**Kick-off: remote-controlled machinery moving skate**

Machine movers who shift presses and machine tools inside factories want to stop pulling them with winches and fork trucks. We will build them a radio-controlled, battery-powered skate. It carries one support point of a machine, while two passive skates carry the others. We sell through dealers, who also do the repairs.

**Loads and duty**
- It carries 15 t and tows a machine of 30 t in all on a level factory floor.
- It must steer, and turn on the spot under 15 t, without twisting the machine's foot. Crews seldom set that foot exactly on centre.
- Loaded speed: at least 7 m/min.
- Supply 48 V, to suit dealers' chargers, with 2.4 kW of rated drive power. One charge gives 45 minutes of full-power driving, in runs of up to 20 minutes.

**Size**
- At most 205 mm high, because the usual toe jacks lift a machine 210 mm.
- At most 900 x 900 mm in plan, and 250 kg. It is slung by crane into pits and onto trucks.

**Surroundings**
- Indoor halls with swarf, oil and uneven concrete. The underside must pass over loose objects 5 mm high.
- The operator walks beside it with a hand-held control, which may be carried through rain.

**Control and safety**
- Radio reach of 30 m in the 868 MHz band.
- If the signal is lost, drive must be cut within half a second, and the skate must then hold without power.

**Service**
- A dealer must be able to change a wheel with hand tools and leave the drive motors in place.

**Making it**
- 200 a year.
- We make lifting gear: we cut, weld and machine steel. We can look after only three or four dedicated moulds, and a small crew of fitters does all the assembly.

## Design

## What 15 t asks of a skate 205 mm high

15 t is 147 kN. On four wheels that is 36.8 kN each.

- **Towing.** At 3% rolling resistance, 30 t needs 30,000 x 9.81 x 0.03 = 8.8 kN.
- **Turning on the spot.** This is the hard case, because every wheel scrubs sideways. With axles 180 mm apart and a friction of 0.6, the resistance is 4 x 0.6 x 36.8 kN x 90 mm = 7.9 kN m. The wheel centres are 594 mm apart, so each side must push 13.4 kN, or 940 N m at a 70 mm wheel radius. The wide treads also twist on the floor; I estimate 1,070 N m in all.

Towing sets the motors' rated torque, and turning sets their peak.

## Steering without a steering axle

| Choice | Taken | Rejected, and why |
|---|---|---|
| Steering | left and right sides driven at different speeds | a four-wheel bogie slewing under a fixed frame: its wheels sweep 755 mm, which leaves under 150 mm of the plan for frame and battery |
| Wheels | four, 140 x 90 | two of that size: 7.5 t on each |
| Drive to the second wheel | idler gear | chain: 690 N m on a 54 mm radius pulls 12.8 kN, nearly half of what a 3/4 inch chain breaks at, and it needs a tensioner |
| Load bearing | needle thrust bearing, 7 mm high with washers | plain bronze ring: 0.1 x 147 kN x 80 mm = 1.2 kN m more to turn, about 140 N m a side |
| Battery box | hinged, on its own castors | fixed on castors: where the floor dips, the payload lands on castors made for 50 kg |

## Two motors under one deck

Each gearmotor is 274 mm long. The frame's cheeks stand 318 mm apart, so two won't fit end to end. They lie side by side, one in front of the two central spines and one behind. A 120 mm gearbox goes into the 146 mm between spine and outer girder, and into the 126 mm between deck and belly plate.

Each motor gives 1,200 W at 48 V, with 3.8 N m rated and 11.4 N m peak. A 63:1 gearbox and a 14-to-36-tooth gear pair make 162:1. At 75% efficiency:

- rated: 3.8 x 162 x 0.75 = 462 N m a side, which is 13.2 kN of pull from both
- peak: 11.4 x 162 x 0.75 = 1,385 N m a side

The gearbox must pass 11.4 x 63 x 0.75 = 539 N m at peak, so I specify 260 N m rated and 560 in short peaks. It is centred on the flange of the pinion's bush and held by a foot on the spine. The pinion has its own needle bearings on both sides, so the gearbox bears no side load.

The gears are module 3. They run in grease between the cheek and a 15 mm gear wall, which keeps out grit from the treads. A 3 mm wear-plate skid closes the case below.

## Carrying the wheels outside the deck

The wheels stand beside the deck, not under it, so their height doesn't add to the turntable's. The outer end plate then takes about 50 kN a side. Two girders carry that back to the deck: 25 kN x 130 mm = 3.3 kN m, or about 110 MPa on a section of 12 x 121 mm. Each girder is one plate from end plate to end plate, so no weld has to carry this bending.

Each wheel turns on two taper roller bearings on a fixed 40 mm axle. The outer bearing takes about 29 kN, 30 mm from the end plate's middle. That bends the axle by about 0.76 kN m, or 120 MPa.

In a turn a wheel also pushes sideways with 0.6 x 36.8 = 22 kN. That adds 22 kN x 70 / 178 = 8.7 kN at the end plate, and the axle then bears about 160 MPa. The axle screws into the 20 mm cheek, and its nut clamps the bearing stack to that cheek. At the end plate a spacer slides in its bore, so that plate is loaded only in its own plane.

## A foot that stays still while the skate turns

A 320 mm disc turns on the thrust bearing. A king pin in a bronze bush takes side force. Four bronze pads lie 0.2 mm under the disc's rim, and the disc lands on them if a load off its centre tilts it.

The disc reaches 160 mm from its centre but the axles only 90, so a foot standing on the disc itself, farther forward or back than that, would tip the skate, and the machine could slip off it. The foot therefore stands on a studded load seat, 70 mm across and cut from 15 mm plate, which is welded to the disc's middle. A foot that covers the seat loads it near its middle, even if the foot itself is off centre.

The load thus stays within 35 mm of the centre. Both motors at peak pull 2 x 1,385 N m / 70 mm = 39.6 kN. If the machine snags, that pull acts 198 mm above the floor and shifts the load by 39.6 x 198 / 147 = 53 mm. Together that is 88 mm, only 2 mm inside the axles, and a drive more than 77% efficient would pass them.

That is at 15 t. Under less than about 14.5 t the same pull carries the load past one axle, and the other lifts. At a friction of 0.6 the treads slip before the shift exceeds 0.6 x 198 = 119 mm. As the skate tips, the foot comes to bear on the seat's opposite edge, which brings the load back to 119 - 35 = 84 mm, just inside the axles. Treads that grip better than 0.63 could tip the skate right over under a light load.

The disc carries the load from the seat out to the bearing: 74 kN x 34 mm = 2.5 kN m, or about 200 MPa on a section of 256 x 17 mm, with the seat left out. It also dishes a little: by a rough sum its face tilts by 0.003 at the bearing, or 0.04 mm along a needle's 14 mm, so the needles bear mostly on their inner ends. How they stand that is to be worked out, then tested; 7 mm of height is free for a thicker disc, but using it all would carry a snagged load just past the axles unless the pull is limited.

## The box that follows the floor

The box hinges on two pins and swings 5° each way, which is 22 mm at the castors. It holds a 48 V, 60 Ah pack, fuse, contactor, motor driver and control board. A fan blows air over the driver.

Each motor has three 10 mm² phase cores and one signal cable. They cross the gap near the hinge's axis, so they hardly move as it swings. The 26 x 54 mm slots pass the plugs, and split grommets close round the leads afterwards. Nothing runs through the turntable. The aerial sits outside the steel box.

## Plate, bar and three moulds

At 200 a year, laser-cut plate needs no dedicated tooling. Moulds go only to the treads and the two console shells.

| Pieces | Material | Process | What it asks of the shape |
|---|---|---|---|
| Frame plates, turntable, load seat | S355, frame 4 to 20 mm | laser; frame and turntable welded, then bored and milled | bearing seats cut after welding |
| Gear guards | wear steel 450 HB, 3 mm | laser, rolled | one constant section |
| Gears, idlers, pinions, idler pins | 16MnCr5 | turned, case-hardened, ground; teeth hobbed | run-out for the hob |
| Wheel cores, collars, sleeves, spacers, pinion bushes | C45 | turned from tube | seats reached in few chuckings |
| Axles, king pin | 42CrMo4 | turned, ground | plain journals |
| Treads | hot-cast polyurethane | moulded onto the core | crown, which is also the draft |
| King bush, rim pads | phosphor bronze | turned | press fits |
| Box, lid, covers | DC01, 2 mm | laser, folded | open bends |
| Console shells | PC-ABS | moulded | draft, no slides |
| Console panel | aluminium 5052, 2 mm | laser | flat |
| Belt brackets, stick bezel | PA12 | nylon powder printing | none |

Motors, gearboxes, bearings, seals, battery, driver, castors, latches and controls are bought.

## Building it, and changing a wheel

The frame is welded without its end plates, so that the boring bar can reach the cheeks and gear walls. The end plates follow and are bored with the bar guided in the cheeks. Then come wheels and idlers, pinions, gearmotors, guards, turntable and box.

To change a wheel, lift the skate, take off the gear guard, swing the lifting ring out, undo the nut and unscrew the axle from outside. The wheel is turned out of its teeth and comes out below, and the gearmotor stays.

## Against the brief

| Target | Verdict |
|---|---|
| Carry 15 t | to be tested: the load seat keeps the load within 35 mm of the centre, against 90 mm to the axles, and the disc's mean 200 MPa is below S355's yield of 345, with local peaks and weld fatigue still to be worked out. But 3.75 t a wheel is high for these treads, and with the load on the seat's edge two of them bear 5.2 t each, so their maker must confirm the grade for that |
| Tow 30 t | met by calculation: 13.2 kN against 8.8 |
| Turn under 15 t | to be tested: 1,385 N m against about 1,070; the gearbox rating needs its maker's word |
| Foot not twisted | to be tested: the disc turns freely under a central load, but rubs on its bronze pads if a load on the seat's edge tilts it |
| 7 m/min loaded | met: 3,000 / 162 x π x 0.14 = 8.1 |
| 48 V, 2.4 kW | met: 2 x 1,200 W |
| 45 min a charge, 20 min runs | to be tested: 60 Ah at about 60 A is one hour; the motors have no fans, so their heating over 20 minutes must be worked out |
| 205 mm high | met: 198 over the load seat's studs |
| 900 x 900 mm | met: about 781 x 755, rings hanging |
| 250 kg, slung by crane | weight met by estimate: 190 kg, or up to 216 when the assemblies are added up; four lifting rings, whose strength under slanting slings isn't shown yet and must be calculated |
| Pass over 5 mm | to be tested: 8.5 under the guards, less what the treads give under load, which must stay below 3.5 |
| Radio 30 m | to be tested |
| Drive cut in 0.5 s, held without power | cut 0.3 s after the last valid signal; spring brakes hold 4 x 162 = 648 N m a side; to be tested |
| Console in rain | to be tested: gasket, seam cord and sealed controls; the four screws from below have no seal of their own, so they are set with silicone under their heads |
| Wheel change | to be tested: the motors stay in place, but turning a wheel out of its teeth must be tried |
| Three or four moulds | met: three |
| Swarf and oil | not shown: the gear case is closed, but belly plate and box have open air slots, so motors and driver need filters or a stated protection class |
| 200 a year, small crew | not shown: the fitters' hours for one skate must be added up |

**Weak spots still open**
- The four wheels are fixed in a rigid frame, so only 10 mm of tread evens out the floor; how much unevenness that covers must be worked out.
- A load on the seat's edge, 35 mm off centre along the line of travel, puts 39% more on two wheels.
- If a machine snags at peak pull with less than about 14.5 t on the skate, one axle can lift, and under a light load the skate might tip over. The driver needs a limit on straight pull, set to a quarter of the load carried, which isn't in the model yet. This is still to be tested.
- Loaded turns stress the gear teeth beyond endless life. I expect tens of thousands of quarter turns, still to be tested; the buyer must say how many are needed.
- A nut under a guard presses it in by 1.2 mm of its 1.5 mm gap to the gear at 36.8 kN, but by about 1.7 mm at 5.2 t, so the guard must be thicker or the gap wider.
- The brakes have no hand release, so a skate without power can't be rolled away; I must ask the buyer whether to add one.

design.py (build123d, millimetres) builds the pieces and their assembly, and ends with product, the parts list, where each made piece names the folder of its shop programs. Its other words: bodies: what moves as one, the first standing still; joins: how the copies of a body hold; joints: a tree, each at 0 in the pose drawn; stops: copies that meet at the end of a range; couples: gears, screws, belts and cables; followers: pushed along until they touch; rolls: how it runs on the floor; cables: drawn only; order: each copy with the way it comes from, and how far; show: about six seconds of the product at work; along: threaded on before the wire is fixed; beside: lies by the product; pushed: stays until it is moved on; carries: the load of its use; yearly: how many are made in a year; spec: the ratings, loads, sizes and flows of such a product; drives: what moves each axis; tools: tool points with their payload; tolerances: datums, sizes and fits that matter, by piece. Part 1 of 4:

FILE: design.py
"""Radio-controlled machinery moving skate, 15 t carried and 30 t towed, with its console.

x runs across the two wheel bays, y is the way it drives, and the battery box lies at -y.
The left drive is the right one turned half round about z, so both share all their pieces.
"""
import math

from build123d import *


# Frame
HALF_LENGTH, BAY_Y, FACING = 360, 220, 4
DECK_X, DECK_Y, DECK_TOP = 215, BAY_Y + FACING, 160
PLATE, BEARER, CHEEK_T, SHEET, BEND_R = 12, 15, 20, 2, 2
SILL, BAY_TOP = 28, 143
KEEL = 22  # underside of the frame beneath the deck
DECK_UNDER, DECK_INSIDE = DECK_TOP - PLATE, BAY_Y - PLATE
CHEEK_X, END_X = 159, HALF_LENGTH - BEARER  # inner faces; the gears run partly under the deck's edge
CHEEK_FACE = CHEEK_X + CHEEK_T
BAY_MIDDLE = (END_X + DECK_X) / 2
KEEL_X, KEEL_RAMP, EDGE_RUN_OUT, EDGE_PILOT = 250, 24, 9, 8  # the keel, and the run-out of the rounded upper edge
VENT_X, VENT_Z, VENT_SIZE, VENT_SLOT = (-110, -40, 40), 108, (44, 16), 5  # let the motors' warm air out
DECK_CORNER, DECK_EDGE, BAY_CORNER, BAY_EDGE = 6, 5, 10, 3
DECK_HOLE, DECK_HOLES = 6.6, (200, 200)  # tooling holes under the disc
SPINE_Y, RIB_X, RIB_LOW = 50, 62, 40  # inner faces of the girders under the turntable; their welds stay clear of the axles' seats
WEB_LOW, WEB_NOTCH = 92, (79, 113)
COVER_SCREW_X, COVER_SCREW_Y, COVER_EAR, COVER_TONGUE = (-55, 55), BAY_Y - PLATE / 2, 6, 13
BELLY_X, BELLY_SCREW_X = CHEEK_X - 2, (-135, -45, 45, 135)
GUARD_T, GUARD_W, GUARD_GAP, GUARD_BEND, GUARD_FLAT, GUARD_Y, GUARD_SCREW_Y = 3, 90, 1.5, 24, 4, 216, (-168, -14, 14, 168)  # wear plate
BRIDGE_W, BRIDGE_TOP, BRIDGE_PLAY, BRIDGE_GAP = 132, 44, 0.2, 1  # the guard's bridges, which close the gear wall's arches under the hubs
GEAR_WALL_GAP, WHEEL_SHIFT = 2, 8  # idler and second wheel are lifted in beside their places and shifted into mesh
M5_CLEAR, M5_DEEP, M6_CLEAR, M6_DEEP, LEAD_IN = 5.5, 13, 6.6, 15, 0.5

# Lifting rings
RING_BAR, RING_R, RING_STRAIGHT, RING_Y, RING_Z, RING_LEAN = 18, 35, 96, 96, 115, 9
LUG_R, LUG_SLOT, LUG_OUT, LUG_PITCH = 20, 19, 10.5, 68

# Turntable
DISC_D, DISC_T, DISC_TURN = 320, 17, -11
SLOT_X, SLOT_SIZE, SLOT_R = 110, (18, 46), 4
LOAD_SEAT_D, LOAD_SEAT_T = 70, 13  # keeps the load inside the axles, and under 15 t even at peak pull
STUD_PITCH, STUD_D, STUD_H, STUD_REACH = 9.5, 6, 2, 31
THRUST_BORE, THRUST_OD, THRUST_WASHER, NEEDLE = 140, 180, 1, 5  # AXK 140180 with AS washers
THRUST_SEAT_D, THRUST_SEAT = THRUST_OD + 0.4, 1  # milled flat after welding; it centres the lower washer
THRUST_Z = DECK_TOP - THRUST_SEAT
DISC_UNDER = THRUST_Z + 2 * THRUST_WASHER + NEEDLE
PILOT_D, PILOT_H = THRUST_BORE - 0.4, 5.5  # guides the thrust bearing
SKIRT_D, SKIRT_H, V_RING_W, V_RING_SUNK, V_RING_BODY = (182, 187), 4.5, 6, 2, 5.5  # a skirt under the disc carries a V-ring round the thrust bearing
NIPPLE_ANGLE, NIPPLE_THREAD, NIPPLE_DEEP, GREASE_R, GREASE_DROP = 135, (10, 1), 5.5, 64, 4  # grease goes from the disc's rim to the inside of the bearing
KING_SEAT, KING_D, KING_LENGTH = 28, 30, 17
BUSH_OD, BUSH_FLANGE, BUSH_FLANGE_T = 38, 46, 4
RIM_PAD_D, RIM_PAD_SUNK, RIM_PAD_GAP, RIM_PADS = 25, 4, 0.2, (250, 2 * SPINE_Y + PLATE)  # over the spines
RIM_PAD_H = DISC_UNDER - RIM_PAD_GAP - DECK_TOP + RIM_PAD_SUNK
PRESS, SLIP, RUN = 0.04, 0.02, 0.06  # on the diameter
KING_PRESS, BUSH_PRESS, KING_PLAY = 0.05, 0.06, 0.1  # pressing the bush in takes up half of this play

# Wheels and gears
WHEEL_D, WHEEL_W, TREAD, CROWN = 140, 90, 10, 0.5
AXLE_Y, AXLE_Z = 90, WHEEL_D / 2
MODULE, GEAR_W, BACKLASH = 3, 50, 0.15
WHEEL_TEETH, IDLER_TEETH, PINION_TEETH, PINION_SHIFT, GEARBOX_RATIO = 36, 24, 14, 0.5, 63
GEAR_X = CHEEK_FACE + 3
CORE_X = GEAR_X + GEAR_W
GEAR_WALL_X = CORE_X + GEAR_WALL_GAP
HUB_D, HUB_H, CORE_BORE, SPIGOT_H = 96, 20, 60, 4
CORE_D, CORE_L = WHEEL_D - 2 * TREAD, HUB_H + WHEEL_W
GROOVES, GROOVE_PITCH, GROOVE_W, GROOVE_DEEP = 5, 16, 5, 2  # key the tread to its core
GROOVE_Z = [HUB_H + WHEEL_W / 2 + GROOVE_PITCH * (k - (GROOVES - 1) / 2) for k in range(GROOVES)]
TAPER_BORE, TAPER_OD, TAPER_T, TAPER_B, TAPER_CW, TAPER_RI, TAPER_RO = 40, 68, 19, 19, 14.5, 1, 1.0  # taper roller bearing 32008, as its data sheet has it
TAPER_ROLLER, TAPER_N, TAPER_ANGLE, TAPER_LEAN, TAPER_APEX, TAPER_S = 6.6, 22, 13.856, 12.358, -114.304, 126.157
CUP_Z, SEAL_Z, SEAL_W, COLLAR_D = (-20, 81), (-49, 101), 8, 48  # from the core's hub; the inner bearing lies under the gear's teeth
GEAR_PCD, GEAR_SINK, GEAR_SINK_D = 84, 6.5, 11
DOWEL_PCD, DOWEL_D, DOWEL_IN, DOWEL_VENT = 82, 8, 12, 5  # hardened dowels ISO 8734 8 m6 x 24, pressed into H7 holes of the core
DOWEL_SEAT, CORE_DOWEL_ZONE, GEAR_DOWEL_ZONE = 8.05, 0.02, 0.01  # the gear's holes, which slip over them, and the position zones of both pieces' holes
SLEEVE_L, SLEEVE_D, SLEEVE_NOSE, SLEEVE_LEAD_IN = CUP_Z[1] - CUP_Z[0], CORE_BORE - 1, (46, 3), 1.5
AXLE_NUT_X, SPACER_LIP = HALF_LENGTH + 2, 3  # the nut bears on the spacer's lip, 2 clear of the end plate for the weldment's scatter
SPACER_L = AXLE_NUT_X - CORE_X - CUP_Z[1] - TAPER_T
AXLE_PILOT, UNDERCUT_D, UNDERCUT_W = 9, 32.7, 3  # the axle's seat in the cheek, and the undercut of the thread behind it
AXLE_SHOULDER, AXLE_SEAT, AXLE_L = CHEEK_T - AXLE_PILOT, HALF_LENGTH - 3 - CHEEK_X, 212
AXLE_THREAD, AXLE_PITCH, AXLE_NUT_D, AXLE_NUT_H, AXLE_WASHER = 35, 1.5, 52, 9, 2  # lock nut KMK7
COLLAR_L = CORE_X + CUP_Z[0] - TAPER_T - CHEEK_FACE
SOCKET_AF, SOCKET_DEEP, SOCKET_PILOT = 12, 8, 12.2
NEEDLES_BORE, NEEDLES_OD, NEEDLES_L, NEEDLES_N = HK3520 = 35, 42, 20, 36  # the idler's two bearings and the pinion's inner one
END_CUP_BORE, END_CUP_OD, END_CUP_L, END_CUP_N = BK3016 = 30, 37, 16, 31  # the pinion's outer bearing, closed toward the treads
NEEDLES_NEEDLE, NEEDLES_WALL, NEEDLES_SUNK = 2.5, 1.0, 0.2
GEAR_PLAY = 0.5  # at each end of idler and pinion
IDLER_X = CHEEK_FACE + AXLE_WASHER + GEAR_PLAY
IDLER_W = GEAR_WALL_X - AXLE_WASHER - GEAR_PLAY - IDLER_X
PIN_L, PIN_TIP_D, PIN_GROOVE_D, PIN_GROOVE_W, PIN_SCREW_L = GEAR_WALL_X + BEARER - CHEEK_X, 32, 28, 6.2, 16  # an M6 set screw stands in the groove
PINION_BUSH_OD, PINION_BUSH_FLANGE, PINION_BUSH_FLANGE_T, PINION_BUSH_L = 54, 62, 5, 25
PINION_BUSH_X = CHEEK_X - PINION_BUSH_FLANGE_T
PINION_WASHER_D, PINION_WASHER_T = (52, 47), 1  # thrust washers AS 3552 and AS 3047
PINION_X = PINION_BUSH_X + PINION_BUSH_L + PINION_WASHER_T + GEAR_PLAY
PINION_W = GEAR_WALL_X - PINION_WASHER_T - GEAR_PLAY - PINION_X
JOURNAL_L, NECK_D, NECK_L = (22.5, 16), 31.5, 9  # inner and outer journal; the spline's hob runs out in the neck

# Gearmotors: size 120, shaft-mounted, hollow output splined to JIS D 2001 35 x 26 x 1.25
MOTOR_Z, GEARBOX_SIZE, GEARBOX_WALL, GEARBOX_EDGE, OUTPUT_OFFSET, OUTPUT_D = 84, 120, 14, 6, 24, 46
GEARBOX_X = CHEEK_X - 1
SPLINE_TEETH, SPLINE_MODULE, SPLINE_SHIFT, SPLINE_L = 26, 1.25, 0.8, 20
SPLINE_HUB, SPLINE_SHAFT = (32.5, 35), (32, 34.75)  # least and greatest diameter
SPLINE_Z = -JOURNAL_L[0] - NECK_L - SPLINE_L  # the shaft's end, from the pinion's inner face
MOUNT_SIZE, MOUNT_X, MOUNT_Z, MOUNT_PITCH, MOUNT_SCREW_OUT, GEARBOX_FOOT_T = (80, 18), 108, 58, 28, 10, 12  # the ledge on the spine that the gearbox's foot is screwed up to
GEARBOX_L, MOTOR_L, MOTOR_D, BRAKE_L = 100, 130, 116, 44
OUTLET_OUT, OUTLET_Z, OUTLET_SIZE = 67, (-190, -220), (14, 48)  # the leads leave the motor's side, toward its tail
TAIL = GEARBOX_L + MOTOR_L + BRAKE_L
PINION_CENTRES = MODULE * ((WHEEL_TEETH + PINION_TEETH) / 2 + PINION_SHIFT)
PINION_ANGLE = math.degrees(math.asin((MOTOR_Z - AXLE_Z) / PINION_CENTRES))
PINION_Y = AXLE_Y + PINION_CENTRES * math.cos(math.radians(PINION_ANGLE))
PINION_PHASE = PINION_ANGLE * (1 + WHEEL_TEETH / PINION_TEETH) + 180 / PINION_TEETH
MOTOR_Y = PINION_Y - OUTPUT_OFFSET
MOTOR_TORQUE, MOTOR_PEAK, MOTOR_TOP_RPM, EFFICIENCY = 3.8, 11.4, 3650, 0.75
RATIO = GEARBOX_RATIO * WHEEL_TEETH / PINION_TEETH

# Cable ways from the box to the motors
WAY_X, WAY_SIZE, WAY_R, CHANNEL_Y = 137, (26, 54), 5, -16  # slots that pass the leads' plugs
LEAD_D, LEAD_PITCH = 7, (10, 11)  # three phase cores of 10 mm2 and the signal cable, one over the other
LEAD_X, LEAD_Z = [WAY_X + k * LEAD_PITCH[0] / 2 for k in (-1, 1)], [MOTOR_Z + k * LEAD_PITCH[1] for k in (1.5, 0.5, -0.5, -1.5)]
POLE_PITCH, POWER_PLUG_L, POWER_PLUG_IN, PLUG_L = 16, 36, 12, 30

# Battery box
BOX_X, BOX_BACK, BOX_FRONT, BOX_TOP = 335, -248, -520, 145
CHAMFER_Y, CHAMFER_Z, SKIRT_Z, LIP_Z = -476, 107, 86, 128
STEP_Y, LEDGE_Z = -442, 66
WELL_Z, BACK_TOP = 20, 126
LID_PLAY, SEAL_GAP, SEAL_SIZE, SEAL_AT = 0.8, 2.5, (10, 210, 3), (BOX_X - 6, -363)
TRAY_X, WALL_Y = BOX_X - 2 * SHEET, BOX_FRONT + SHEET + LID_PLAY
FLOOR_Z, LEDGE_TOP = WELL_Z + SHEET, LEDGE_Z + SHEET
RECESS_X, PANEL_X, PANEL_Y, PANEL_TOP, WALL_TOP = 150, 139, -507, 115, 104
APRON_Z, APRON_X, APRON_RUN = 55, 268, 28
CONTROL_Z, BOX_KNOB_X, METER_X, START_X = 87, (-90, 117), -14, 73
METER_SIZE, METER_CUT, METER_WINDOW = (72, 32), (66, 26), (50, 13)
GRILLE_AT, GRILLE_R, GRILLE_SLOT, GRILLE_ARCS = (-500, 117), (12, 17.5, 23), 3, ((228, 34), (232, 36), (242, 37))
CASTOR_X, CASTOR_Y, CASTOR_D, CASTOR_W, CASTOR_TRAIL, CASTOR_PLATE, CASTOR_HOLES = 300, -488, 50, 18, 17, 50, 38
CASTOR_H = LEDGE_Z - SHEET
BRACKET_Y, BRACKET_X, BRACKET_TOP, BRACKET_SCREW_Z = (-515, STEP_Y - 1), 272, 83, 75.5
BRACKET_SCREW_Y = (CASTOR_Y - 15, CASTOR_Y + 15)
LATCH_X, LATCH_Z, LATCH_T, LATCH_PIVOT, BAIL_PIVOT, BAIL_REACH, BAIL_WIRE = 232, 78, 1.2, -8.5, (-7.3, -9), 27, 2.5
LATCH_RIVET_Z, CATCH_RIVETS, RIVET_HOLE = (-2, -15), ((-8.5, 91), (8.5, 91)), 3.4
HINGE_X, HINGE_Y, HINGE_Z, HINGE_RIVETS = 300, BOX_BACK + 2.5, 126.5, (30, 8.5)
PIVOT_X, PIVOT_Y, PIVOT_Z, PIVOT_D = 290, (BOX_BACK - BAY_Y) / 2, MOTOR_Z, 10
PIVOT_LUG_T, PIVOT_LUG_SIZE, PIVOT_GAP, PIVOT_SWING = 6, (26, 50), 1.5, 5
BOX_LUG_NOSE, BOX_LUG_FLANK = 9.5, 35
DOUBLER_SIZE = (65, 56)
BATTERY_SIZE, BATTERY_X, BATTERY_Y = (444, 178, 115), -107, -349  # 9.1 l, 317 Wh/l: 13 prismatic cells 148 x 27 x 105 in a row, and the protection board at their end
BATTERY_STOP, BATTERY_PLAY = (100, 16), 1
STRAP_X, STRAP_W, STRAP_FOOT, STRAP_SCREW_Y = (BATTERY_X - 112, BATTERY_X + 112), 25, 10, -457
STRAP_HOOK_Z, STRAP_HOOK_OUT, STRAP_SLIDE = 112, 2.5, 5  # the strap's tongue slides into a slot of the back wall, and its foot is screwed to the ledge
PAD_T, PAD_GAP, STUD_HOLE, CLINCH_HOLE = 3, 2, 5, 6.4
BULKHEAD_X, BULKHEAD_TOP, FAN, FAN_T, FAN_HOLES, FAN_AT = 124, 138, 80, 25, 71.5, (-362, 85)
ENTRY_NOTCH = (15, WAY_SIZE[1] + 8)  # in the bulkhead, for the cable entry and its way in
DRIVER_AT, DRIVER_SIZE, DRIVER_HOLES, FOOT_T = (240, -381), (144, 110, 45), (157, 80), 3
POWER_Y, POWER_LINE_Z, FUSE_X, CONTACTOR_X, FUSE_HOLE, CONTACTOR_HOLE = -466, 96, 135, 225, (32, 12), (29, 13)
TERMINAL_SIZE, TERMINAL_TOP, TAP_FUSE_SIZE, TAP_FUSE_Y, TAG_T = (12, 12, 14), 103, (10, 18, 14), 17, 1  # the contactor's output terminal, and the precharge wires' fuse on it
AERIAL_AT, INLET_AT, INLET_D = (-450, 124), (-454, 96), 19  # in the left end wall
HORN_AT, HORN_D, HORN_DEEP = (-190, -480), 22, 30  # sounds down through the ledge
BOARD_AT, BOARD_SIZE, BOARD_HOLES, BOARD_CORNER, BOARD_T, BOARD_Z = (251, -289), (150, 60), (140, 50), 3, 1.6, WELL_Z + 10
BOARD_PLUGS = {"supply": (-29, -22), "main switch": (-17, -22), "meter": (-4, -22), "contactor": (9, -22), "fan": (21, -22), "start": (33, -22), "speed": (47, -22), "horn": (59, -22),
               "precharge": (-31, 22), "driver": (-15, 22), "aerial": (61, 8)}

# Console
CONSOLE_AT, CONSOLE_TURN = (486, -368, 0), 9
TUB_SIZE, TUB_R, TUB_WALL, TUB_DRAFT, SUMP_X, SUMP_H, SEAM_Z = (226, 144), 16, 3, 2, 74, 28, 60
GUARD_WALL, DRAFT, FLARE, FLARE_Z, RIM_Z, FACE_Z = 3.5, 1, 2, 74, 84, 80
BOW_Z, BOW_LEAN, BOW_IN, BOW_OUT, BOW_EDGE, POST_X, WINDOW_R = (128, 146), 7, 122, 144, 1.5, 85, (4, 12)
SADDLE_X, SADDLE_Z = (44, 62), (96, 108)
BOSS_GRID, BOSS_D, TAPPING_PILOT, TAPPING_CLEAR = (196, 114), 6, 2.3, 3.3
SEAM_LIP, BOW_WALL = (1.3, 2), 2.5
CORD_D, CORD_GAP = 1.6, 1.1  # a sponge cord seals the seam; the screws' bosses set its squeeze
GASKET_T, GASKET_GAP, GASKET_STOP, LEDGE_PAD = 1.5, 1, 6, 14  # the panel lies on four stops, and squeezes its gasket by a third
PANEL_SIZE, PANEL_R = [v - GUARD_WALL for v in TUB_SIZE], TUB_R - 1.5
LEDGE_OPENING, LEDGE_OPENING_Y = (214, 128, 26), 2
GASKET_Z, BOSS_WEB_Z = FACE_Z - SHEET - GASKET_GAP, (67.5, 69.5)
DRAIN_X, DRAIN_D, BELT_PILOT_DEEP = 70, 3, 6.8  # two holes drain the panel through the back rim; the belt screws' holes are blind
SCREEN_CASE, WINDOW_FLANGE, WINDOW_PLAY = (42, 60), 1, 0.2
STICK_X, STICK_Y, STICK_D, STICK_PIVOT, STICK_TILT, BEZEL_D, BEZEL_H, BEZEL_SCREW = 72, -6, 46, -7, 18, 62, 4, 28
ROW_Y, ROW_PITCH, KNOB_PLACES, TOGGLE_PLACES = 50, 28, (-3, -2, 3), (-1, 1, 2)
BUTTON_AT, LAMP_AT, SCREEN_Y, SCREEN_SIZE, SCREEN_HOLES = (34, -38), (31, 23), -4, (36, 46), (35, 53)
BELT_X, BELT_SIZE, BELT_Z, BELT_SCREWS, BELT_SINK = 61, (48, 9, 17), 67, 26, 5.4
BELT_SLOT, BELT_BAR = (40, 3), 3.5  # for webbing 38 wide and up to 2 thick
SENDER_AT, SENDER_SIZE, SENDER_HOLES, SENDER_Z = (0, -27), (128, 76), (118, 66), 11
JACK_X, JACK_Z, JACK_HOLE, JACK_DEEP = 55, 17, 8.2, 13  # the cells' charging socket, in the back of the tub
HOLDER_Y, HOLDER_SCREWS, CELL_PITCH = 40, 90, 20
SENDER_PLUGS = {"left knob": (-48, 32), "middle knob": (-36, 32), "left toggle": (-24, 32), "stop": (-8, 32), "cells": (8, 32), "middle toggle": (22, 32), "right toggle": (34, 32), "right knob": (46, 32),
                "left stick": (-54, 8), "right stick": (54, 8), "green lamp": (-54, -8), "red lamp": (54, -8), "left button": (-44, -31), "right button": (44, -31), "screen": (0, -31)}
POT_HOLE, TOGGLE_HOLE, STOP_HOLE, BUTTON_HOLE, LAMP_HOLE = 7.3, 12.2, 16.2, 19.2, 8.2

UP, DOWN = (Align.CENTER, Align.CENTER, Align.MIN), (Align.CENTER, Align.CENTER, Align.MAX)
BOTH = (1, -1)


# ---------------------------------------------------------------- shared features

def block(xs, ys, zs, mode=Mode.ADD):
    """A box between limits, in the part being built."""
    with Locations((min(xs), min(ys), min(zs))):
        Box(abs(xs[1] - xs[0]), abs(ys[1] - ys[0]), abs(zs[1] - zs[0]), align=Align.MIN, mode=mode)


def rod(d, z0, z1, at=(0, 0), mode=Mode.ADD):
    """A cylinder along z between two heights, in the part being built."""
    with Locations((*at, min(z0, z1))):
        Cylinder(d / 2, abs(z1 - z0), align=UP, mode=mode)


def bore(d, z0, z1, at=(0, 0)):
    rod(d, z0, z1, at, Mode.SUBTRACT)


def facing(point, way):
    """A place whose z points along way."""
    return Plane(origin=point, z_dir=way).location


def grid(size, centre=(0, 0)):
    return [(centre[0] + i * size[0] / 2, centre[1] + j * size[1] / 2) for i in BOTH for j in BOTH]


def polar(r, angle, centre=(0, 0)):
    return centre[0] + r * math.cos(math.radians(angle)), centre[1] + r * math.sin(math.radians(angle))


def blind_hole(d, depth, drill=None):
    """A hole with the drill's cone, down from the current locations; with drill, a thread over its core hole."""
    core, deep = (drill, depth + 3 * (d - drill)) if drill else (d, depth)
    Cylinder(d / 2, depth, align=DOWN, mode=Mode.SUBTRACT)
    Cylinder(core / 2, deep, align=DOWN, mode=Mode.SUBTRACT)
    with Locations((0, 0, -deep)):
        Cone(0, core / 2, 0.3 * core, align=DOWN, mode=Mode.SUBTRACT)


def seat(d, t, at=(0, 0)):
    """A through bore in a plate of thickness t, with a lead-in on its top."""
    with Locations((*at, t)):
        CounterSinkHole(d / 2, d / 2 + LEAD_IN, counter_sink_angle=90)


def section(points):
    """The half section of a round piece, as (radius, z)."""
    with BuildSketch(Plane.XZ) as half:
        Polygon(*points, align=None)
    return half.sketch


def hexagon(af, z=0):
    with BuildSketch(Plane.XY.offset(z)) as flats:
        RegularPolygon(af / 2, 6, major_radius=False)
    return flats.sketch


def folded(line, plane, t=SHEET):
    """The section of a bent sheet whose middle follows line."""
    with BuildSketch(plane) as strip:
        with BuildLine():
            FilletPolyline(*line, radius=BEND_R + t / 2)
        trace(line_width=t)
    return strip.sketch


def inset(line, by):
    """A polyline moved to its left."""
    ways = [(Vector(b) - Vector(a)).normalized().rotate(Axis.Z, 90) for a, b in zip(line, line[1:])]
    moved = [Vector(p) + (a + b) * (by / (1 + a.dot(b))) for p, a, b in zip(line, ways[:1] + ways, ways + ways[-1:])]
    return [(p.X, p.Y) for p in moved]


def half_tooth(r, module, teeth, shift, backlash):
    """Half the angle that a 20 degree involute tooth spans at the radius r."""
    pitch = module * teeth / 2
    base, thick = pitch * math.cos(math.radians(20)), module * (math.pi / 2 + 2 * shift * math.tan(math.radians(20))) - backlash
    roll = lambda r: math.sqrt(max(r / base, 1) ** 2 - 1) - math.acos(min(base / r, 1))
    return math.degrees(thick / (2 * pitch) + roll(pitch) - roll(r))


def involute(teeth, shift=0):
    """The outline of a 20 degree spur gear with a tooth on +x."""
    pitch = MODULE * teeth / 2
    base, tip, root = pitch * math.cos(math.radians(20)), pitch + (1 + shift) * MODULE, pitch - (1.25 - shift) * MODULE
    half = lambda r: half_tooth(r, MODULE, teeth, shift, BACKLASH)
    start = max(base, root)
    radii = [start + (tip - start) * (k / 4) ** 1.5 for k in range(5)]
    with BuildSketch() as tooth:
        with BuildLine():
            for side in BOTH:
                Spline(*[polar(r, side * half(r)) for r in radii])
            ThreePointArc(polar(tip, -half(tip)), (tip, 0), polar(tip, half(tip)))
            Polyline(polar(start, half(start)), polar(root - 1, half(start)), polar(root - 1, -half(start)), polar(start, -half(start)))
        make_face()
    with BuildSketch() as outline:
        Circle(root)
        with PolarLocations(0, teeth):
            add(tooth.sketch)
    return outline.sketch


def sleeve_profile(inside, outside, length):
    a, b, c = inside / 2, outside / 2, LEAD_IN
    return [(b - c, 0), (b, c), (b, length - c), (b - c, length)], [(a + c, 0), (a, c), (a, length - c), (a + c, length)]


def turned(profile):
    """A round piece from its outside and its bore, each from z = 0 upward."""
    outside, inside = profile
    with BuildPart() as piece:
        revolve(section(outside + (inside or [(0, outside[0][1]), (0, outside[-1][1])])[::-1]), Axis.Z)
    return piece.part


# ---------------------------------------------------------------- frame: plates lie flat, outer face up, y is the height

def make_deck():
    with BuildPart() as deck:
        with BuildSketch():
            RectangleRounded(2 * DECK_X, 2 * DECK_Y, DECK_CORNER)
        extrude(amount=PLATE)
        fillet(deck.edges().group_by(Axis.Z)[-1], DECK_EDGE)
        with Locations(facing((0, 0, 0), (0, 0, -1))):
            CounterSinkHole(BUSH_OD / 2, BUSH_OD / 2 + LEAD_IN, counter_sink_angle=90)
        bore(THRUST_SEAT_D, PLATE - THRUST_SEAT, PLATE)
        for at in grid(DECK_HOLES):
            bore(DECK_HOLE, 0, PLATE, at)
        with Locations(*[(*at, PLATE) for at in grid(RIM_PADS)]):
            Hole(RIM_PAD_D / 2, RIM_PAD_SUNK)
            Cone(RIM_PAD_D / 2, RIM_PAD_D / 2 + LEAD_IN, LEAD_IN, align=DOWN, mode=Mode.SUBTRACT)
    return deck.part


def cable_ways(xs, t):
    with BuildSketch() as slots:
        with Locations(*[(x, MOTOR_Z) for x in xs]):
            RectangleRounded(*WAY_SIZE, WAY_R)
    extrude(slots.sketch, t, mode=Mode.SUBTRACT)


def edge_round():
    """What rounds a bay's upper edge; it runs out just short of the deck."""
    start, r = DECK_X + EDGE_RUN_OUT, EDGE_PILOT / 2
    with BuildSketch(Plane.YZ.offset(start)) as corner:
        with Locations((BAY_TOP - BAY_EDGE, PLATE - BAY_EDGE)):
            Rectangle(BAY_EDGE + r, BAY_EDGE, align=Align.MIN)
            Circle(BAY_EDGE, mode=Mode.SUBTRACT)
    with BuildPart() as cut:
        extrude(corner.sketch, END_X - start)
        revolve(corner.sketch, Axis((start, BAY_TOP + r, 0), (0, 0, -1)), 90)
    return cut.part


def deck_side(ways, cover_screws):
    """One girder from end plate to end plate, so that no weld carries the bays."""
    half = [(KEEL_X, KEEL), (KEEL_X + KEEL_RAMP, SILL), (END_X, SILL), (END_X, BAY_TOP), (DECK_X, BAY_TOP), (DECK_X, DECK_UNDER)]
    with BuildPart() as side:
        with BuildSketch():
            Polygon(*half, *[(-x, z) for x, z in half[::-1]], align=None)
            with Locations(*[(x, VENT_Z) for x in VENT_X]):
                SlotOverall(*VENT_SIZE, mode=Mode.SUBTRACT)
        extrude(amount=PLATE)
        add([edge_round(), edge_round().mirror(Plane.YZ)], mode=Mode.SUBTRACT)
        if ways:
            cable_ways(ways, PLATE)
        with Locations(*[facing((x, KEEL, PLATE / 2), (0, -1, 0)) for x in BELLY_SCREW_X], *[facing((x, BAY_TOP, PLATE / 2), (0, 1, 0)) for x in cover_screws]):
            blind_hole(5, M5_DEEP, 4.2)
    return side.part


def deck_facing(ways):
    """Lies on a girder, flush with the deck's edge, so that the deck stands proud of the bays. Its slots keep fingers out of the vents."""
    half = DECK_X - DECK_CORNER / 2
    with BuildPart() as plate:
        block((-half, half), (KEEL, DECK_UNDER), (0, FACING))
        with BuildSketch():
            with Locations(*[(x, VENT_Z) for x in VENT_X]):
                with GridLocations(1, VENT_SIZE[1] - VENT_SLOT, 1, 2):
                    SlotOverall(VENT_SIZE[0], VENT_SLOT)
        extrude(amount=FACING, mode=Mode.SUBTRACT)
        if ways:
            cable_ways(ways, FACING)
    return plate.part


COVER_SCREWS = [side * BAY_MIDDLE + x for side in BOTH for x in COVER_SCREW_X]


def make_deck_front():
    return deck_side([WAY_X], [])


def make_deck_back():
    return deck_side([], COVER_SCREWS)


def make_front_facing():
    return deck_facing([WAY_X])


def make_back_facing():
    return deck_facing([])


def make_spine():
    with BuildPart() as spine:
        block((-CHEEK_X, CHEEK_X), (KEEL, DECK_UNDER), (0, PLATE))
        cable_ways([WAY_X], PLATE)
    return spine.part


MOUNT_HOLES = [(k * MOUNT_PITCH, MOUNT_SCREW_OUT) for k in (-1, 0, 1)]
MOUNT_SCREWS = [(MOUNT_X + x, SPINE_Y + PLATE + y) for x, y in MOUNT_HOLES]


def make_motor_mount():  # takes the gearbox's reaction, 5.8 kN at peak torque
    with BuildPart() as mount:
        Box(*MOUNT_SIZE, BEARER, align=(Align.CENTER, Align.MIN, Align.MIN))
        for at in MOUNT_HOLES:
            bore(8, 0, BEARER, at)
    return mount.part


def make_rib():
    with BuildPart() as rib:
        block((-SPINE_Y, SPINE_Y), (RIB_LOW, DECK_UNDER), (0, PLATE))
        cable_ways([CHANNEL_Y], PLATE)
    return rib.part


AXLE_SEATS = [(side * AXLE_Y, AXLE_Z) for side in BOTH]
IDLER_AT, PINION_AT = (0, AXLE_Z), (PINION_Y, MOTOR_Z)
PIN_SCREW_Z = AXLE_Z - PIN_GROOVE_D / 2 - PIN_SCREW_L
GUARD_R = MODULE * (WHEEL_TEETH + 2) / 2 + GUARD_GAP  # the guard's inside, and the cheek's lobes that it lies on
GUARD_SCREWS = [(x + BEARER / 2, y) for x in (CHEEK_X, GEAR_WALL_X) for y in GUARD_SCREW_Y]
KNEE_CENTRES = GUARD_R + GUARD_T + GUARD_BEND  # a short flat lies between each lobe and its two knees
LOBE_REACH = math.sqrt(KNEE_CENTRES ** 2 + GUARD_FLAT ** 2 - (AXLE_Z - KEEL + GUARD_T + GUARD_BEND) ** 2)
LOBE_ANGLE = math.degrees(math.asin(LOBE_REACH / math.hypot(KNEE_CENTRES, GUARD_FLAT)) - math.atan2(GUARD_FLAT, KNEE_CENTRES))


def keel_line(half, less):
    """The lower edge of a cheek, as (y, z), with a lobe under each gear; with less, a line that far below it."""
    r, bend, low = GUARD_R + less, GUARD_BEND + GUARD_T - less, KEEL - less
    with BuildLine() as line:
        start = (-half, low)
        for y in (-AXLE_Y, AXLE_Y):
            into, out = [polar(r, k * LOBE_ANGLE - 90, (y, AXLE_Z)) for k in (-1, 1)]
            Line(start, (y - LOBE_REACH, low))
            down, up = Line(polar(GUARD_FLAT, 180 - LOBE_ANGLE, into), into), Line(out, polar(GUARD_FLAT, LOBE_ANGLE, out))
            RadiusArc((y - LOBE_REACH, low), down @ 0, bend)
            RadiusArc(into, out, -r)
            start = RadiusArc(up @ 1, (y + LOBE_REACH, low), bend) @ 1
        Line(start, (half, low))
    return line.edges()


def guard_threads():
    with Locations(*[facing((y, KEEL, BEARER / 2), (0, -1, 0)) for y in GUARD_SCREW_Y]):
        blind_hole(6, M6_DEEP, 5)


def make_cheek():  # its seats are line-bored on the welded frame, with those of gear wall and end plate
    with BuildPart() as cheek:
        with BuildSketch():
            with BuildLine():
                add(keel_line(DECK_INSIDE, 0))
                Polyline((DECK_INSIDE, KEEL), (DECK_INSIDE, DECK_UNDER), (-DECK_INSIDE, DECK_UNDER), (-DECK_INSIDE, KEEL))
            make_face()
        extrude(amount=CHEEK_T, dir=(0, 0, 1))
        with Locations(*[(*at, CHEEK_T) for at in AXLE_SEATS]):
            CounterBoreHole(AXLE_THREAD / 2, TAPER_BORE / 2, AXLE_PILOT)
            Cone(TAPER_BORE / 2, TAPER_BORE / 2 + LEAD_IN, LEAD_IN, align=DOWN, mode=Mode.SUBTRACT)
        seat(PIN_TIP_D, CHEEK_T, IDLER_AT)
        with Locations(facing((*PINION_AT, 0), (0, 0, -1))):
            CounterSinkHole(PINION_BUSH_OD / 2, PINION_BUSH_OD / 2 + LEAD_IN, counter_sink_angle=90)
        guard_threads()
        with Locations(facing((0, KEEL, BEARER / 2), (0, -1, 0))):  # for the idler pin's set screw
            CounterBoreHole(3, M6_CLEAR / 2, PIN_SCREW_Z - KEEL, AXLE_Z - KEEL)
    return cheek.part


def make_gear_wall():  # bears the outer ends of pinion and idler pin, and parts the gears from the treads' grit
    with BuildPart() as wall:
        with BuildSketch():
            with Locations((0, (KEEL + BAY_TOP) / 2)):
                Rectangle(2 * DECK_INSIDE, BAY_TOP - KEEL)
            for y, shift in ((AXLE_Y, 0), (-AXLE_Y, WHEEL_SHIFT)):
                with Locations((y - shift / 2, 0)):
                    SlotCenterToCenter(2 * AXLE_Z, HUB_D + 2 * GEAR_WALL_GAP + shift, rotation=90, mode=Mode.SUBTRACT)
                with Locations((y, 0)):
                    Rectangle(BRIDGE_W + 2 * BRIDGE_PLAY, 2 * BRIDGE_TOP, mode=Mode.SUBTRACT)
            with Locations((0, BAY_TOP)):
                Rectangle(PLATE + 0.4, 2 * (BAY_TOP - WEB_NOTCH[1]), mode=Mode.SUBTRACT)
        extrude(amount=BEARER)
        seat(NEEDLES_BORE, BEARER, IDLER_AT)
        seat(END_CUP_OD - SLIP, BEARER, PINION_AT)
        guard_threads()
    return wall.part


def make_end_plate():
    with BuildPart() as end:
        block((-BAY_Y, BAY_Y), (SILL, BAY_TOP), (0, BEARER))
        fillet(end.edges().filter_by(Axis.Y).group_by(Axis.Z)[-1], BAY_CORNER)
        fillet(end.edges().group_by(Axis.Y)[-1].filter_by_position(Axis.Z, 1, BEARER), BAY_EDGE)
        for side in BOTH:
            seat(COLLAR_D, BEARER, (side * AXLE_Y, AXLE_Z))
    return end.part


def make_bay_web():  # braces the end plate between the two wheels, and passes over the idler
    with BuildPart() as web:
        with BuildSketch() as outline:
            Polygon((0, BAY_TOP), (0, WEB_NOTCH[1]), WEB_NOTCH, (WEB_NOTCH[0], WEB_LOW), (END_X - CHEEK_FACE, WEB_LOW), (END_X - CHEEK_FACE, BAY_TOP), align=None)
            fillet(outline.vertices().sort_by_distance(WEB_NOTCH)[0], 8)
        extrude(amount=PLATE)
    return web.part


def make_ring_lug():
    with BuildPart() as lug:
        with BuildSketch():
            Circle(LUG_R)
            with Locations((-LUG_OUT / 2, 0)):
                Rectangle(LUG_OUT, 2 * LUG_R)
            with Locations((-LUG_OUT - LUG_R / 2, 0)):
                Rectangle(LUG_R, 2 * LUG_R, mode=Mode.SUBTRACT)
            with Locations((-LUG_R / 2, 0)):
                SlotCenterToCenter(LUG_R, LUG_SLOT, mode=Mode.SUBTRACT)
        extrude(amount=PLATE)
    return lug.part


def make_ring():
    """Hangs from the middle of its upper bar."""
    # The bar's two ends are butt-welded there; a weld within one piece isn't among the joins
    half = RING_STRAIGHT / 2
    with BuildPart() as ring:
        with BuildLine() as path:
            Line((0, -half, 0), (0, half, 0))
            ThreePointArc((0, half, 0), (0, half + RING_R, -RING_R), (0, half, -2 * RING_R))
            Line((0, half, -2 * RING_R), (0, -half, -2 * RING_R))
            ThreePointArc((0, -half, -2 * RING_R), (0, -half - RING_R, -RING_R), (0, -half, 0))
        with BuildSketch(Plane.XZ.offset(half)):
            Circle(RING_BAR / 2)
        sweep(path=path.wire())
    return ring.part


def make_bay_cover():
    """Flat, so that the left one is the right one turned over. With it off, the gears are greased from above."""
    inner, outer, edge = DECK_X + 1 - BAY_MIDDLE, HALF_LENGTH - BAY_EDGE - BAY_MIDDLE, BAY_Y - BAY_EDGE
    with BuildPart() as cover:
        with BuildSketch() as outline:
            with Locations(((inner + outer) / 2, 0)):
                Rectangle(outer - inner, 2 * edge)
            fillet(outline.vertices().group_by(Axis.X)[-1], BAY_CORNER - BAY_EDGE)
            with Locations((inner, 0)):  # a tongue under the deck's edge roofs the gears
                Rectangle(2 * COVER_TONGUE, 2 * (DECK_INSIDE - 10))
            with Locations(*[(x, COVER_SCREW_Y) for x in COVER_SCREW_X]):
                Circle(COVER_EAR)
                Circle(M5_CLEAR / 2, mode=Mode.SUBTRACT)
        extrude(amount=SHEET)
    return cover.part


BELLY_SCREWS = [(x, side * (BAY_Y - PLATE / 2)) for x in BELLY_SCREW_X for side in BOTH]


def make_belly_plate():
    with BuildPart() as belly:
        with BuildSketch():
            RectangleRounded(2 * BELLY_X, 2 * DECK_Y, DECK_CORNER)
            with Locations(*BELLY_SCREWS):
                Circle(M5_CLEAR / 2, mode=Mode.SUBTRACT)
            with GridLocations(70, 2 * MOTOR_Y, 4, 2):  # air for the motors
                with GridLocations(1, 16, 1, 4):
                    SlotOverall(50, 6, mode=Mode.SUBTRACT)
        extrude(amount=SHEET)
    return belly.part


GUARD_MIDDLE = CHEEK_X + GUARD_W / 2


def make_gear_guard():  # a skid that closes the gear case; it follows the gears inside the treads' circle, and both its edges are backed all along
    """Drawn like the cheek: x is the skate's y, y the height, and z = 0 the middle of its width.

    A whole wheel's 37 kN on a nut under the middle of a lobe presses it in by 1.2 of its 1.5 to the teeth.
    """
    with BuildPart() as guard:
        with BuildSketch():
            with BuildLine():
                add(keel_line(GUARD_Y, 0) + keel_line(GUARD_Y, GUARD_T))
                for end in BOTH:
                    Line((end * GUARD_Y, KEEL), (end * GUARD_Y, KEEL - GUARD_T))
            make_face()
        extrude(amount=GUARD_W / 2, both=True)
        with Locations(*[facing((y, KEEL, x - GUARD_MIDDLE), (0, 1, 0)) for x, y in GUARD_SCREWS]):
            Hole(M6_CLEAR / 2, GUARD_T)
    return guard.part


def make_guard_bridge():  # welded into a lobe of the guard; it stands as an arch in the gear wall's rebates
    """Drawn like the cheek, under the axle at +y."""
    with BuildPart() as bridge:
        with BuildSketch():
            with BuildLine():
                add(keel_line(GUARD_Y, 0))
                Polyline((GUARD_Y, KEEL), (GUARD_Y, BRIDGE_TOP), (-GUARD_Y, BRIDGE_TOP), (-GUARD_Y, KEEL))
            make_face()
            with Locations((AXLE_Y, AXLE_Z)):
                Rectangle(BRIDGE_W, WHEEL_D, mode=Mode.INTERSECT)
                Circle(HUB_D / 2 + BRIDGE_GAP, mode=Mode.SUBTRACT)
        extrude(amount=BEARER, dir=(0, 0, 1))
    return bridge.part


def make_frame_lug():  # its square end stops the box against the opposite wall
    long, high = PIVOT_LUG_SIZE
    with BuildPart() as lug:
        with BuildSketch() as outline:
            with Locations((long / 2 - (PIVOT_Y - BOX_BACK), 0)):
                Rectangle(long, high)
            fillet(outline.vertices().group_by(Axis.X)[-1], 2)
            Circle(PIVOT_D / 2 + 0.25, mode=Mode.SUBTRACT)
        extrude(amount=PIVOT_LUG_T / 2, both=True)
    return lug.part


def make_box_lug():  # its nose clears the frame lug's weld, and it is welded on the side away from that lug
    flank, foot = math.radians(BOX_LUG_FLANK), BOX_BACK - PIVOT_Y
    apex = BOX_LUG_NOSE / math.sin(flank)
    with BuildPart() as lug:
        with BuildSketch() as outline:
            Polygon(*[(foot, side * (apex - foot) * math.tan(flank)) for side in BOTH], (apex, 0), align=None)
            fillet(outline.vertices().sort_by(Axis.X)[-1], BOX_LUG_NOSE)
            Circle(PIVOT_D / 2 + 0.25, mode=Mode.SUBTRACT)
        extrude(amount=PIVOT_LUG_T / 2, both=True)
    return lug.part


# ---------------------------------------------------------------- turntable

STUD_CELLS = [(i * STUD_PITCH, j * STUD_PITCH) for i in range(-3, 4) for j in range(-3, 4)]
STUDS = [(x, y) for x, y in STUD_CELLS if (KING_D + STUD_D) / 2 < math.hypot(x, y) <= STUD_REACH]


NIPPLE = facing((*polar(DISC_D / 2, NIPPLE_ANGLE), DISC_T / 2), polar(1, NIPPLE_ANGLE))
GREASE_WAY = NIPPLE_THREAD[0] - NIPPLE_THREAD[1], DISC_D / 2 - GREASE_R + GREASE_DROP  # across, deep

def make_turntable(drilled=True):
    with BuildPart() as disc:
        rod(DISC_D, 0, DISC_T)
        chamfer(disc.edges().group_by(Axis.Z)[-1], 1)
        rod(PILOT_D, -PILOT_H, 0)
        with BuildSketch():
            Circle(SKIRT_D[1] / 2)
            Circle(SKIRT_D[0] / 2, mode=Mode.SUBTRACT)
        extrude(amount=-SKIRT_H)
        with BuildSketch():
            Circle(SKIRT_D[1] / 2 + V_RING_W)
            Circle(SKIRT_D[1] / 2, mode=Mode.SUBTRACT)
        extrude(amount=V_RING_SUNK, mode=Mode.SUBTRACT)
        with BuildSketch():
            with GridLocations(2 * SLOT_X, 1, 2, 1):
                RectangleRounded(*SLOT_SIZE, SLOT_R)
        extrude(amount=DISC_T, mode=Mode.SUBTRACT)
        seat(KING_SEAT, DISC_T)
        if drilled:
            with Locations(NIPPLE):
                blind_hole(*GREASE_WAY)
                Hole(NIPPLE_THREAD[0] / 2, NIPPLE_DEEP + 3)
            bore(GREASE_DROP, -PILOT_H, DISC_T / 2, polar(GREASE_R, NIPPLE_ANGLE))
    return disc.part


def make_load_seat():
    """The machine's foot stands on it. It is open over the king pin, whose seat is bored once the two are welded."""
    with BuildPart() as plate:
        rod(LOAD_SEAT_D, 0, LOAD_SEAT_T)
        chamfer(plate.edges().group_by(Axis.Z)[-1], 1)
        bore(KING_D, 0, LOAD_SEAT_T)
        with Locations(*[(x, y, LOAD_SEAT_T) for x, y in STUDS]):
            Cone(STUD_D / 2, STUD_D / 2 - STUD_H, STUD_H, align=UP)
    return plate.part


KING_TOP = KING_LENGTH + PILOT_H + DISC_T
KING_PROFILE = ([(KING_D / 2 - 1, 0), ((KING_D - KING_PLAY) / 2, 1), ((KING_D - KING_PLAY) / 2, KING_LENGTH), ((KING_SEAT + KING_PRESS) / 2, KING_LENGTH), ((KING_SEAT + KING_PRESS) / 2, KING_TOP - 1), (KING_SEAT / 2 - 1, KING_TOP)], None)
KING_THREAD_DEEP = 21


def make_king_pin():
    with BuildPart() as pin:
        add(turned(KING_PROFILE))
        with Locations(facing((0, 0, 0), (0, 0, -1))):
            blind_hole(12, KING_THREAD_DEEP, 10.2)
    return pin.part


BUSH_L = BUSH_FLANGE_T + PLATE - THRUST_SEAT - 0.5
BUSH_PROFILE = ([(BUSH_FLANGE / 2, 0), (BUSH_FLANGE / 2, BUSH_FLANGE_T), ((BUSH_OD + BUSH_PRESS) / 2, BUSH_FLANGE_T), ((BUSH_OD + BUSH_PRESS) / 2, BUSH_L - LEAD_IN), (BUSH_OD / 2 - LEAD_IN, BUSH_L)],
                [(KING_D / 2, 0), (KING_D / 2, BUSH_L - LEAD_IN), (KING_D / 2 + LEAD_IN, BUSH_L)])


def make_king_bush():
    return turned(BUSH_PROFILE)


RIM_PAD_PROFILE = (sleeve_profile(0, RIM_PAD_D + PRESS, RIM_PAD_H)[0], None)


def make_rim_pad():  # the disc lands on these under a load that is off its centre, and the king pin is spared the moment
    return turned(RIM_PAD_PROFILE)


# ---------------------------------------------------------------- wheels and gears: z points outward along the axle

CUP_SEAT = (TAPER_OD - PRESS) / 2
CORE_PROFILE = ([(HUB_D / 2, 0), (HUB_D / 2, HUB_H), (CORE_D / 2, HUB_H), (CORE_D / 2, CORE_L)],
                [(CUP_SEAT + 1, 0), (CUP_SEAT, 1), (CUP_SEAT, SPIGOT_H + 1), (CORE_BORE / 2, SPIGOT_H + 1), (CORE_BORE / 2, CUP_Z[1]), (CUP_SEAT, CUP_Z[1]), (CUP_SEAT, CORE_L - 1), (CUP_SEAT + 1, CORE_L)])
GEAR_SCREWS = [polar(GEAR_PCD / 2, 30 * k) for k in range(12) if k % 3]
GEAR_DOWELS = [polar(DOWEL_PCD / 2, 90 * k) for k in range(4)]
GEAR_THREAD_DEEP = 14


def tread_keys():
    """The rings by which the tread lies in the grooves of its core."""
    with BuildPart() as keys:
        with BuildSketch(Plane.XZ):
            with Locations(*[((CORE_D - GROOVE_DEEP) / 2, z) for z in GROOVE_Z]):
                Rectangle(GROOVE_DEEP, GROOVE_W)
        revolve(axis=Axis.Z)
    return keys.part


def make_wheel_core():
    with BuildPart() as core:
        add(turned(CORE_PROFILE))
        add(tread_keys(), mode=Mode.SUBTRACT)
        with Locations(*[facing((*at, 0), (0, 0, -1)) for at in GEAR_SCREWS]):
            blind_hole(6, GEAR_THREAD_DEEP, 5)
        with Locations(*[facing((*at, 0), (0, 0, -1)) for at in GEAR_DOWELS]):
            blind_hole(DOWEL_D, DOWEL_IN + 1)
    return core.part


def make_tread():  # crowned a little, which is also its draft
    r, edge = WHEEL_D / 2, WHEEL_D / 2 - CROWN
    with BuildPart() as tread:
        revolve(section([(CORE_D / 2, HUB_H), (edge, HUB_H), (r, HUB_H + WHEEL_W / 2), (edge, CORE_L), (CORE_D / 2, CORE_L)]), Axis.Z)
        fillet(tread.edges().filter_by(GeomType.CIRCLE).filter_by(lambda e: abs(e.radius - edge) < 0.01), 2)
        add(tread_keys())
    return tread.part


SPIGOT_R = CUP_SEAT - SLIP
GEAR_INSIDE = [(CUP_SEAT + 1, 0), (CUP_SEAT, 1), (CUP_SEAT, GEAR_W + CUP_Z[0]), (CORE_BORE / 2, GEAR_W + CUP_Z[0]), (CORE_BORE / 2, GEAR_W + SPIGOT_H)]


def make_wheel_gear():
    """It slips over the core's four dowels and into its register. Eight M6 of class 12.9 drive the core by friction."""
    with BuildPart() as gear:
        extrude(involute(WHEEL_TEETH), GEAR_W, dir=(0, 0, 1))
        revolve(section([(0, GEAR_W), (SPIGOT_R, GEAR_W), (SPIGOT_R, GEAR_W + SPIGOT_H - LEAD_IN), (SPIGOT_R - LEAD_IN, GEAR_W + SPIGOT_H), (0, GEAR_W + SPIGOT_H)]), Axis.Z)
        revolve(section([(0, 0), *GEAR_INSIDE, (0, GEAR_W + SPIGOT_H)]), Axis.Z, mode=Mode.SUBTRACT)
        with Locations(*[facing((*at, 0), (0, 0, -1)) for at in GEAR_SCREWS]):
            CounterBoreHole(3.3, GEAR_SINK_D / 2, GEAR_SINK)
        for at in GEAR_DOWELS:
            bore(DOWEL_SEAT, GEAR_W - DOWEL_IN - 1, GEAR_W, at)
            bore(DOWEL_VENT, 0, GEAR_W, at)
    return gear.part


IDLER_R = (NEEDLES_OD - SLIP) / 2
IDLER_INSIDE = sleeve_profile(2 * IDLER_R, 0, IDLER_W)[1]


def make_idler():
    with BuildPart() as gear:
        extrude(involute(IDLER_TEETH), IDLER_W, dir=(0, 0, 1))
        revolve(section([(0, 0), *IDLER_INSIDE, (0, IDLER_W)]), Axis.Z, mode=Mode.SUBTRACT)
    return gear.part


def spline(diameters, play=0):
    """The corners of the spline's section; its involute flanks are drawn straight"""
    half = lambda r: half_tooth(r, SPLINE_MODULE, SPLINE_TEETH, SPLINE_SHIFT, play)
    root, tip = [d / 2 for d in diameters]
    return [polar(r, 360 * (k + 0.5) / SPLINE_TEETH + side * half(r)) for k in range(SPLINE_TEETH) for r, side in ((root, -1), (tip, -1), (tip, 1), (root, 1))]


PINION_TIP_R, JOURNAL_R = MODULE * (PINION_TEETH / 2 + 1 + PINION_SHIFT), [(d - SLIP) / 2 for d in (NEEDLES_BORE, END_CUP_BORE)]
PINION_TAIL = [(NECK_D / 2, SPLINE_Z), (SPLINE_SHAFT[1] / 2, SPLINE_Z + 1.5), (SPLINE_SHAFT[1] / 2, SPLINE_Z + SPLINE_L), (NECK_D / 2, SPLINE_Z + SPLINE_L), (NECK_D / 2, -JOURNAL_L[0] - 3), (JOURNAL_R[0], -JOURNAL_L[0]), (JOURNAL_R[0], 0), (PINION_TIP_R, 0)]
PINION_NOSE = [(PINION_TIP_R, PINION_W), (JOURNAL_R[1], PINION_W), (JOURNAL_R[1], PINION_W + JOURNAL_L[1] - LEAD_IN), (JOURNAL_R[1] - LEAD_IN, PINION_W + JOURNAL_L[1])]


def make_pinion():
    """One piece with its shaft, between two needle bearings: at peak torque they bear 13 and 14 kN, of 46 and 29 static.

    The splined tail passes torque alone, with 88 MPa in the neck at peak.
    """
    with BuildPart() as gear:
        add(turned((PINION_TAIL + PINION_NOSE, None)))
        with BuildSketch() as gaps:
            Circle(PINION_TIP_R + 1)
            add(involute(PINION_TEETH, PINION_SHIFT), mode=Mode.SUBTRACT)
        extrude(gaps.sketch, PINION_W, dir=(0, 0, 1), mode=Mode.SUBTRACT)
        with BuildSketch(Plane.XY.offset(SPLINE_Z)):
            Circle(PINION_TIP_R)
            Polygon(*spline(SPLINE_SHAFT, RUN), align=None, mode=Mode.SUBTRACT)
        extrude(amount=SPLINE_L, mode=Mode.SUBTRACT)
    return gear.part


PINION_BUSH_PROFILE = ([(PINION_BUSH_FLANGE / 2 - LEAD_IN, 0), (PINION_BUSH_FLANGE / 2, LEAD_IN), (PINION_BUSH_FLANGE / 2, PINION_BUSH_FLANGE_T), ((PINION_BUSH_OD + PRESS) / 2, PINION_BUSH_FLANGE_T),
                        *sleeve_profile(0, PINION_BUSH_OD + PRESS, PINION_BUSH_L)[0][2:]], sleeve_profile(NEEDLES_OD - SLIP, 0, PINION_BUSH_L)[1])


def make_pinion_bush():  # fills the hole that the pinion goes in by; its flange centres the gearbox
    return turned(PINION_BUSH_PROFILE)


def with_key_socket(profile):
    """A turned pin with a hexagon socket in its top, to hold it by while its nut is drawn up."""
    top = profile[0][-1][1]
    with BuildPart() as pin:
        add(turned(profile))
        with Locations((0, 0, top)):
            blind_hole(SOCKET_PILOT, SOCKET_DEEP + 2)
        extrude(hexagon(SOCKET_AF, top), -SOCKET_DEEP, mode=Mode.SUBTRACT)
    return pin.part


AXLE_SEAT_R, THREAD_R = (TAPER_BORE - SLIP) / 2, AXLE_THREAD / 2
AXLE_PROFILE = ([(THREAD_R - 1, 0), (THREAD_R, 1), (THREAD_R, AXLE_SHOULDER), (AXLE_SEAT_R - LEAD_IN, AXLE_SHOULDER), (AXLE_SEAT_R, AXLE_SHOULDER + LEAD_IN),
                 (AXLE_SEAT_R, AXLE_SEAT - 1), (AXLE_SEAT_R - 1, AXLE_SEAT), (THREAD_R, AXLE_SEAT), (THREAD_R, AXLE_L - 1), (THREAD_R - 1, AXLE_L)], None)


def make_axle():
    """It screws into the cheek from outside, so that a wheel comes out with the gearmotors left in place.

    Its nut is drawn tight, and clamps collar, cones, sleeve and spacer to the cheek, which bears the wheel's side force in a turn.
    """
    with BuildPart() as axle:
        add(with_key_socket(AXLE_PROFILE))
        add(make_washer(UNDERCUT_D, TAPER_BORE, UNDERCUT_W).moved(Pos(0, 0, AXLE_SHOULDER - UNDERCUT_W)), mode=Mode.SUBTRACT)
    return axle.part


COLLAR_PROFILE = sleeve_profile(TAPER_BORE + 0.1, COLLAR_D - SLIP, COLLAR_L)


def make_axle_collar():  # the inner bearing's shoulder and the inner seal's track
    return turned(COLLAR_PROFILE)


PIN_R, PIN_TIP_R = (NEEDLES_BORE - SLIP) / 2, (PIN_TIP_D - SLIP) / 2
PIN_PROFILE = ([(PIN_TIP_R - LEAD_IN, 0), (PIN_TIP_R, LEAD_IN), (PIN_TIP_R, CHEEK_T), (PIN_R - LEAD_IN, CHEEK_T), (PIN_R, CHEEK_T + LEAD_IN), (PIN_R, PIN_L - LEAD_IN), (PIN_R - LEAD_IN, PIN_L)], None)
PIN_THREAD_DEEP = 12


def make_idler_pin():  # the needles' raceway, borne in cheek and gear wall and drawn by its M8; all the peak torque across the idler is 51 kN and 170 MPa
    with BuildPart() as pin:
        add(turned(PIN_PROFILE))
        add(make_washer(PIN_GROOVE_D, NEEDLES_BORE, PIN_GROOVE_W).moved(Pos(0, 0, (BEARER - PIN_GROOVE_W) / 2)), mode=Mode.SUBTRACT)
        with Locations((0, 0, PIN_L)):
            blind_hole(8, PIN_THREAD_DEEP, 6.8)
    return pin.part


SLEEVE_END = [(SLEEVE_NOSE[0] / 2, 0), (SLEEVE_NOSE[0] / 2, SLEEVE_NOSE[1]), (SLEEVE_D / 2, SLEEVE_NOSE[1])], [(TAPER_BORE / 2 + SLEEVE_LEAD_IN, 0), (TAPER_BORE / 2 + 0.1, SLEEVE_LEAD_IN - 0.1)]
SLEEVE_PROFILE = [end + [(r, SLEEVE_L - z) for r, z in end[::-1]] for end in SLEEVE_END]


def make_bearing_sleeve():
    """It is turned 0.9 long, and ground to the gap that is measured between its own two cones, for 0.02 to 0.05 of end play.

    It nearly fills the hub, so that it lies only 0.5 low until the axle's tip picks it up by its lead-in.
    """
    return turned(SLEEVE_PROFILE)


LIP_R, LIP_AT = THREAD_R + 0.1, SPACER_L - SPACER_LIP
SPACER_PROFILE = (sleeve_profile(0, COLLAR_D - SLIP, SPACER_L)[0], [(TAPER_BORE / 2 + LEAD_IN, 0), (TAPER_BORE / 2, LEAD_IN), (TAPER_BORE / 2, LIP_AT), (LIP_R, LIP_AT), (LIP_R, SPACER_L)])


def make_seal_spacer():  # the outer seal's track; it bears the axle in the end plate and slides there, so that the plate is loaded only in its plane
    return turned(SPACER_PROFILE)


# ---------------------------------------------------------------- battery box: lid, tray, front wall and castor brackets are drawn where they stand

LID_OUTSIDE = [(BOX_BACK, LIP_Z), (BOX_BACK, BOX_TOP), (CHAMFER_Y, BOX_TOP), (BOX_FRONT, CHAMFER_Z), (BOX_FRONT, SKIRT_Z)]
LID_LINE = inset(LID_OUTSIDE, SHEET / 2)
TRAY_OUTSIDE = [(WALL_Y + SHEET, LEDGE_Z), (STEP_Y, LEDGE_Z), (STEP_Y, WELL_Z), (BOX_BACK, WELL_Z), (BOX_BACK, BACK_TOP)]
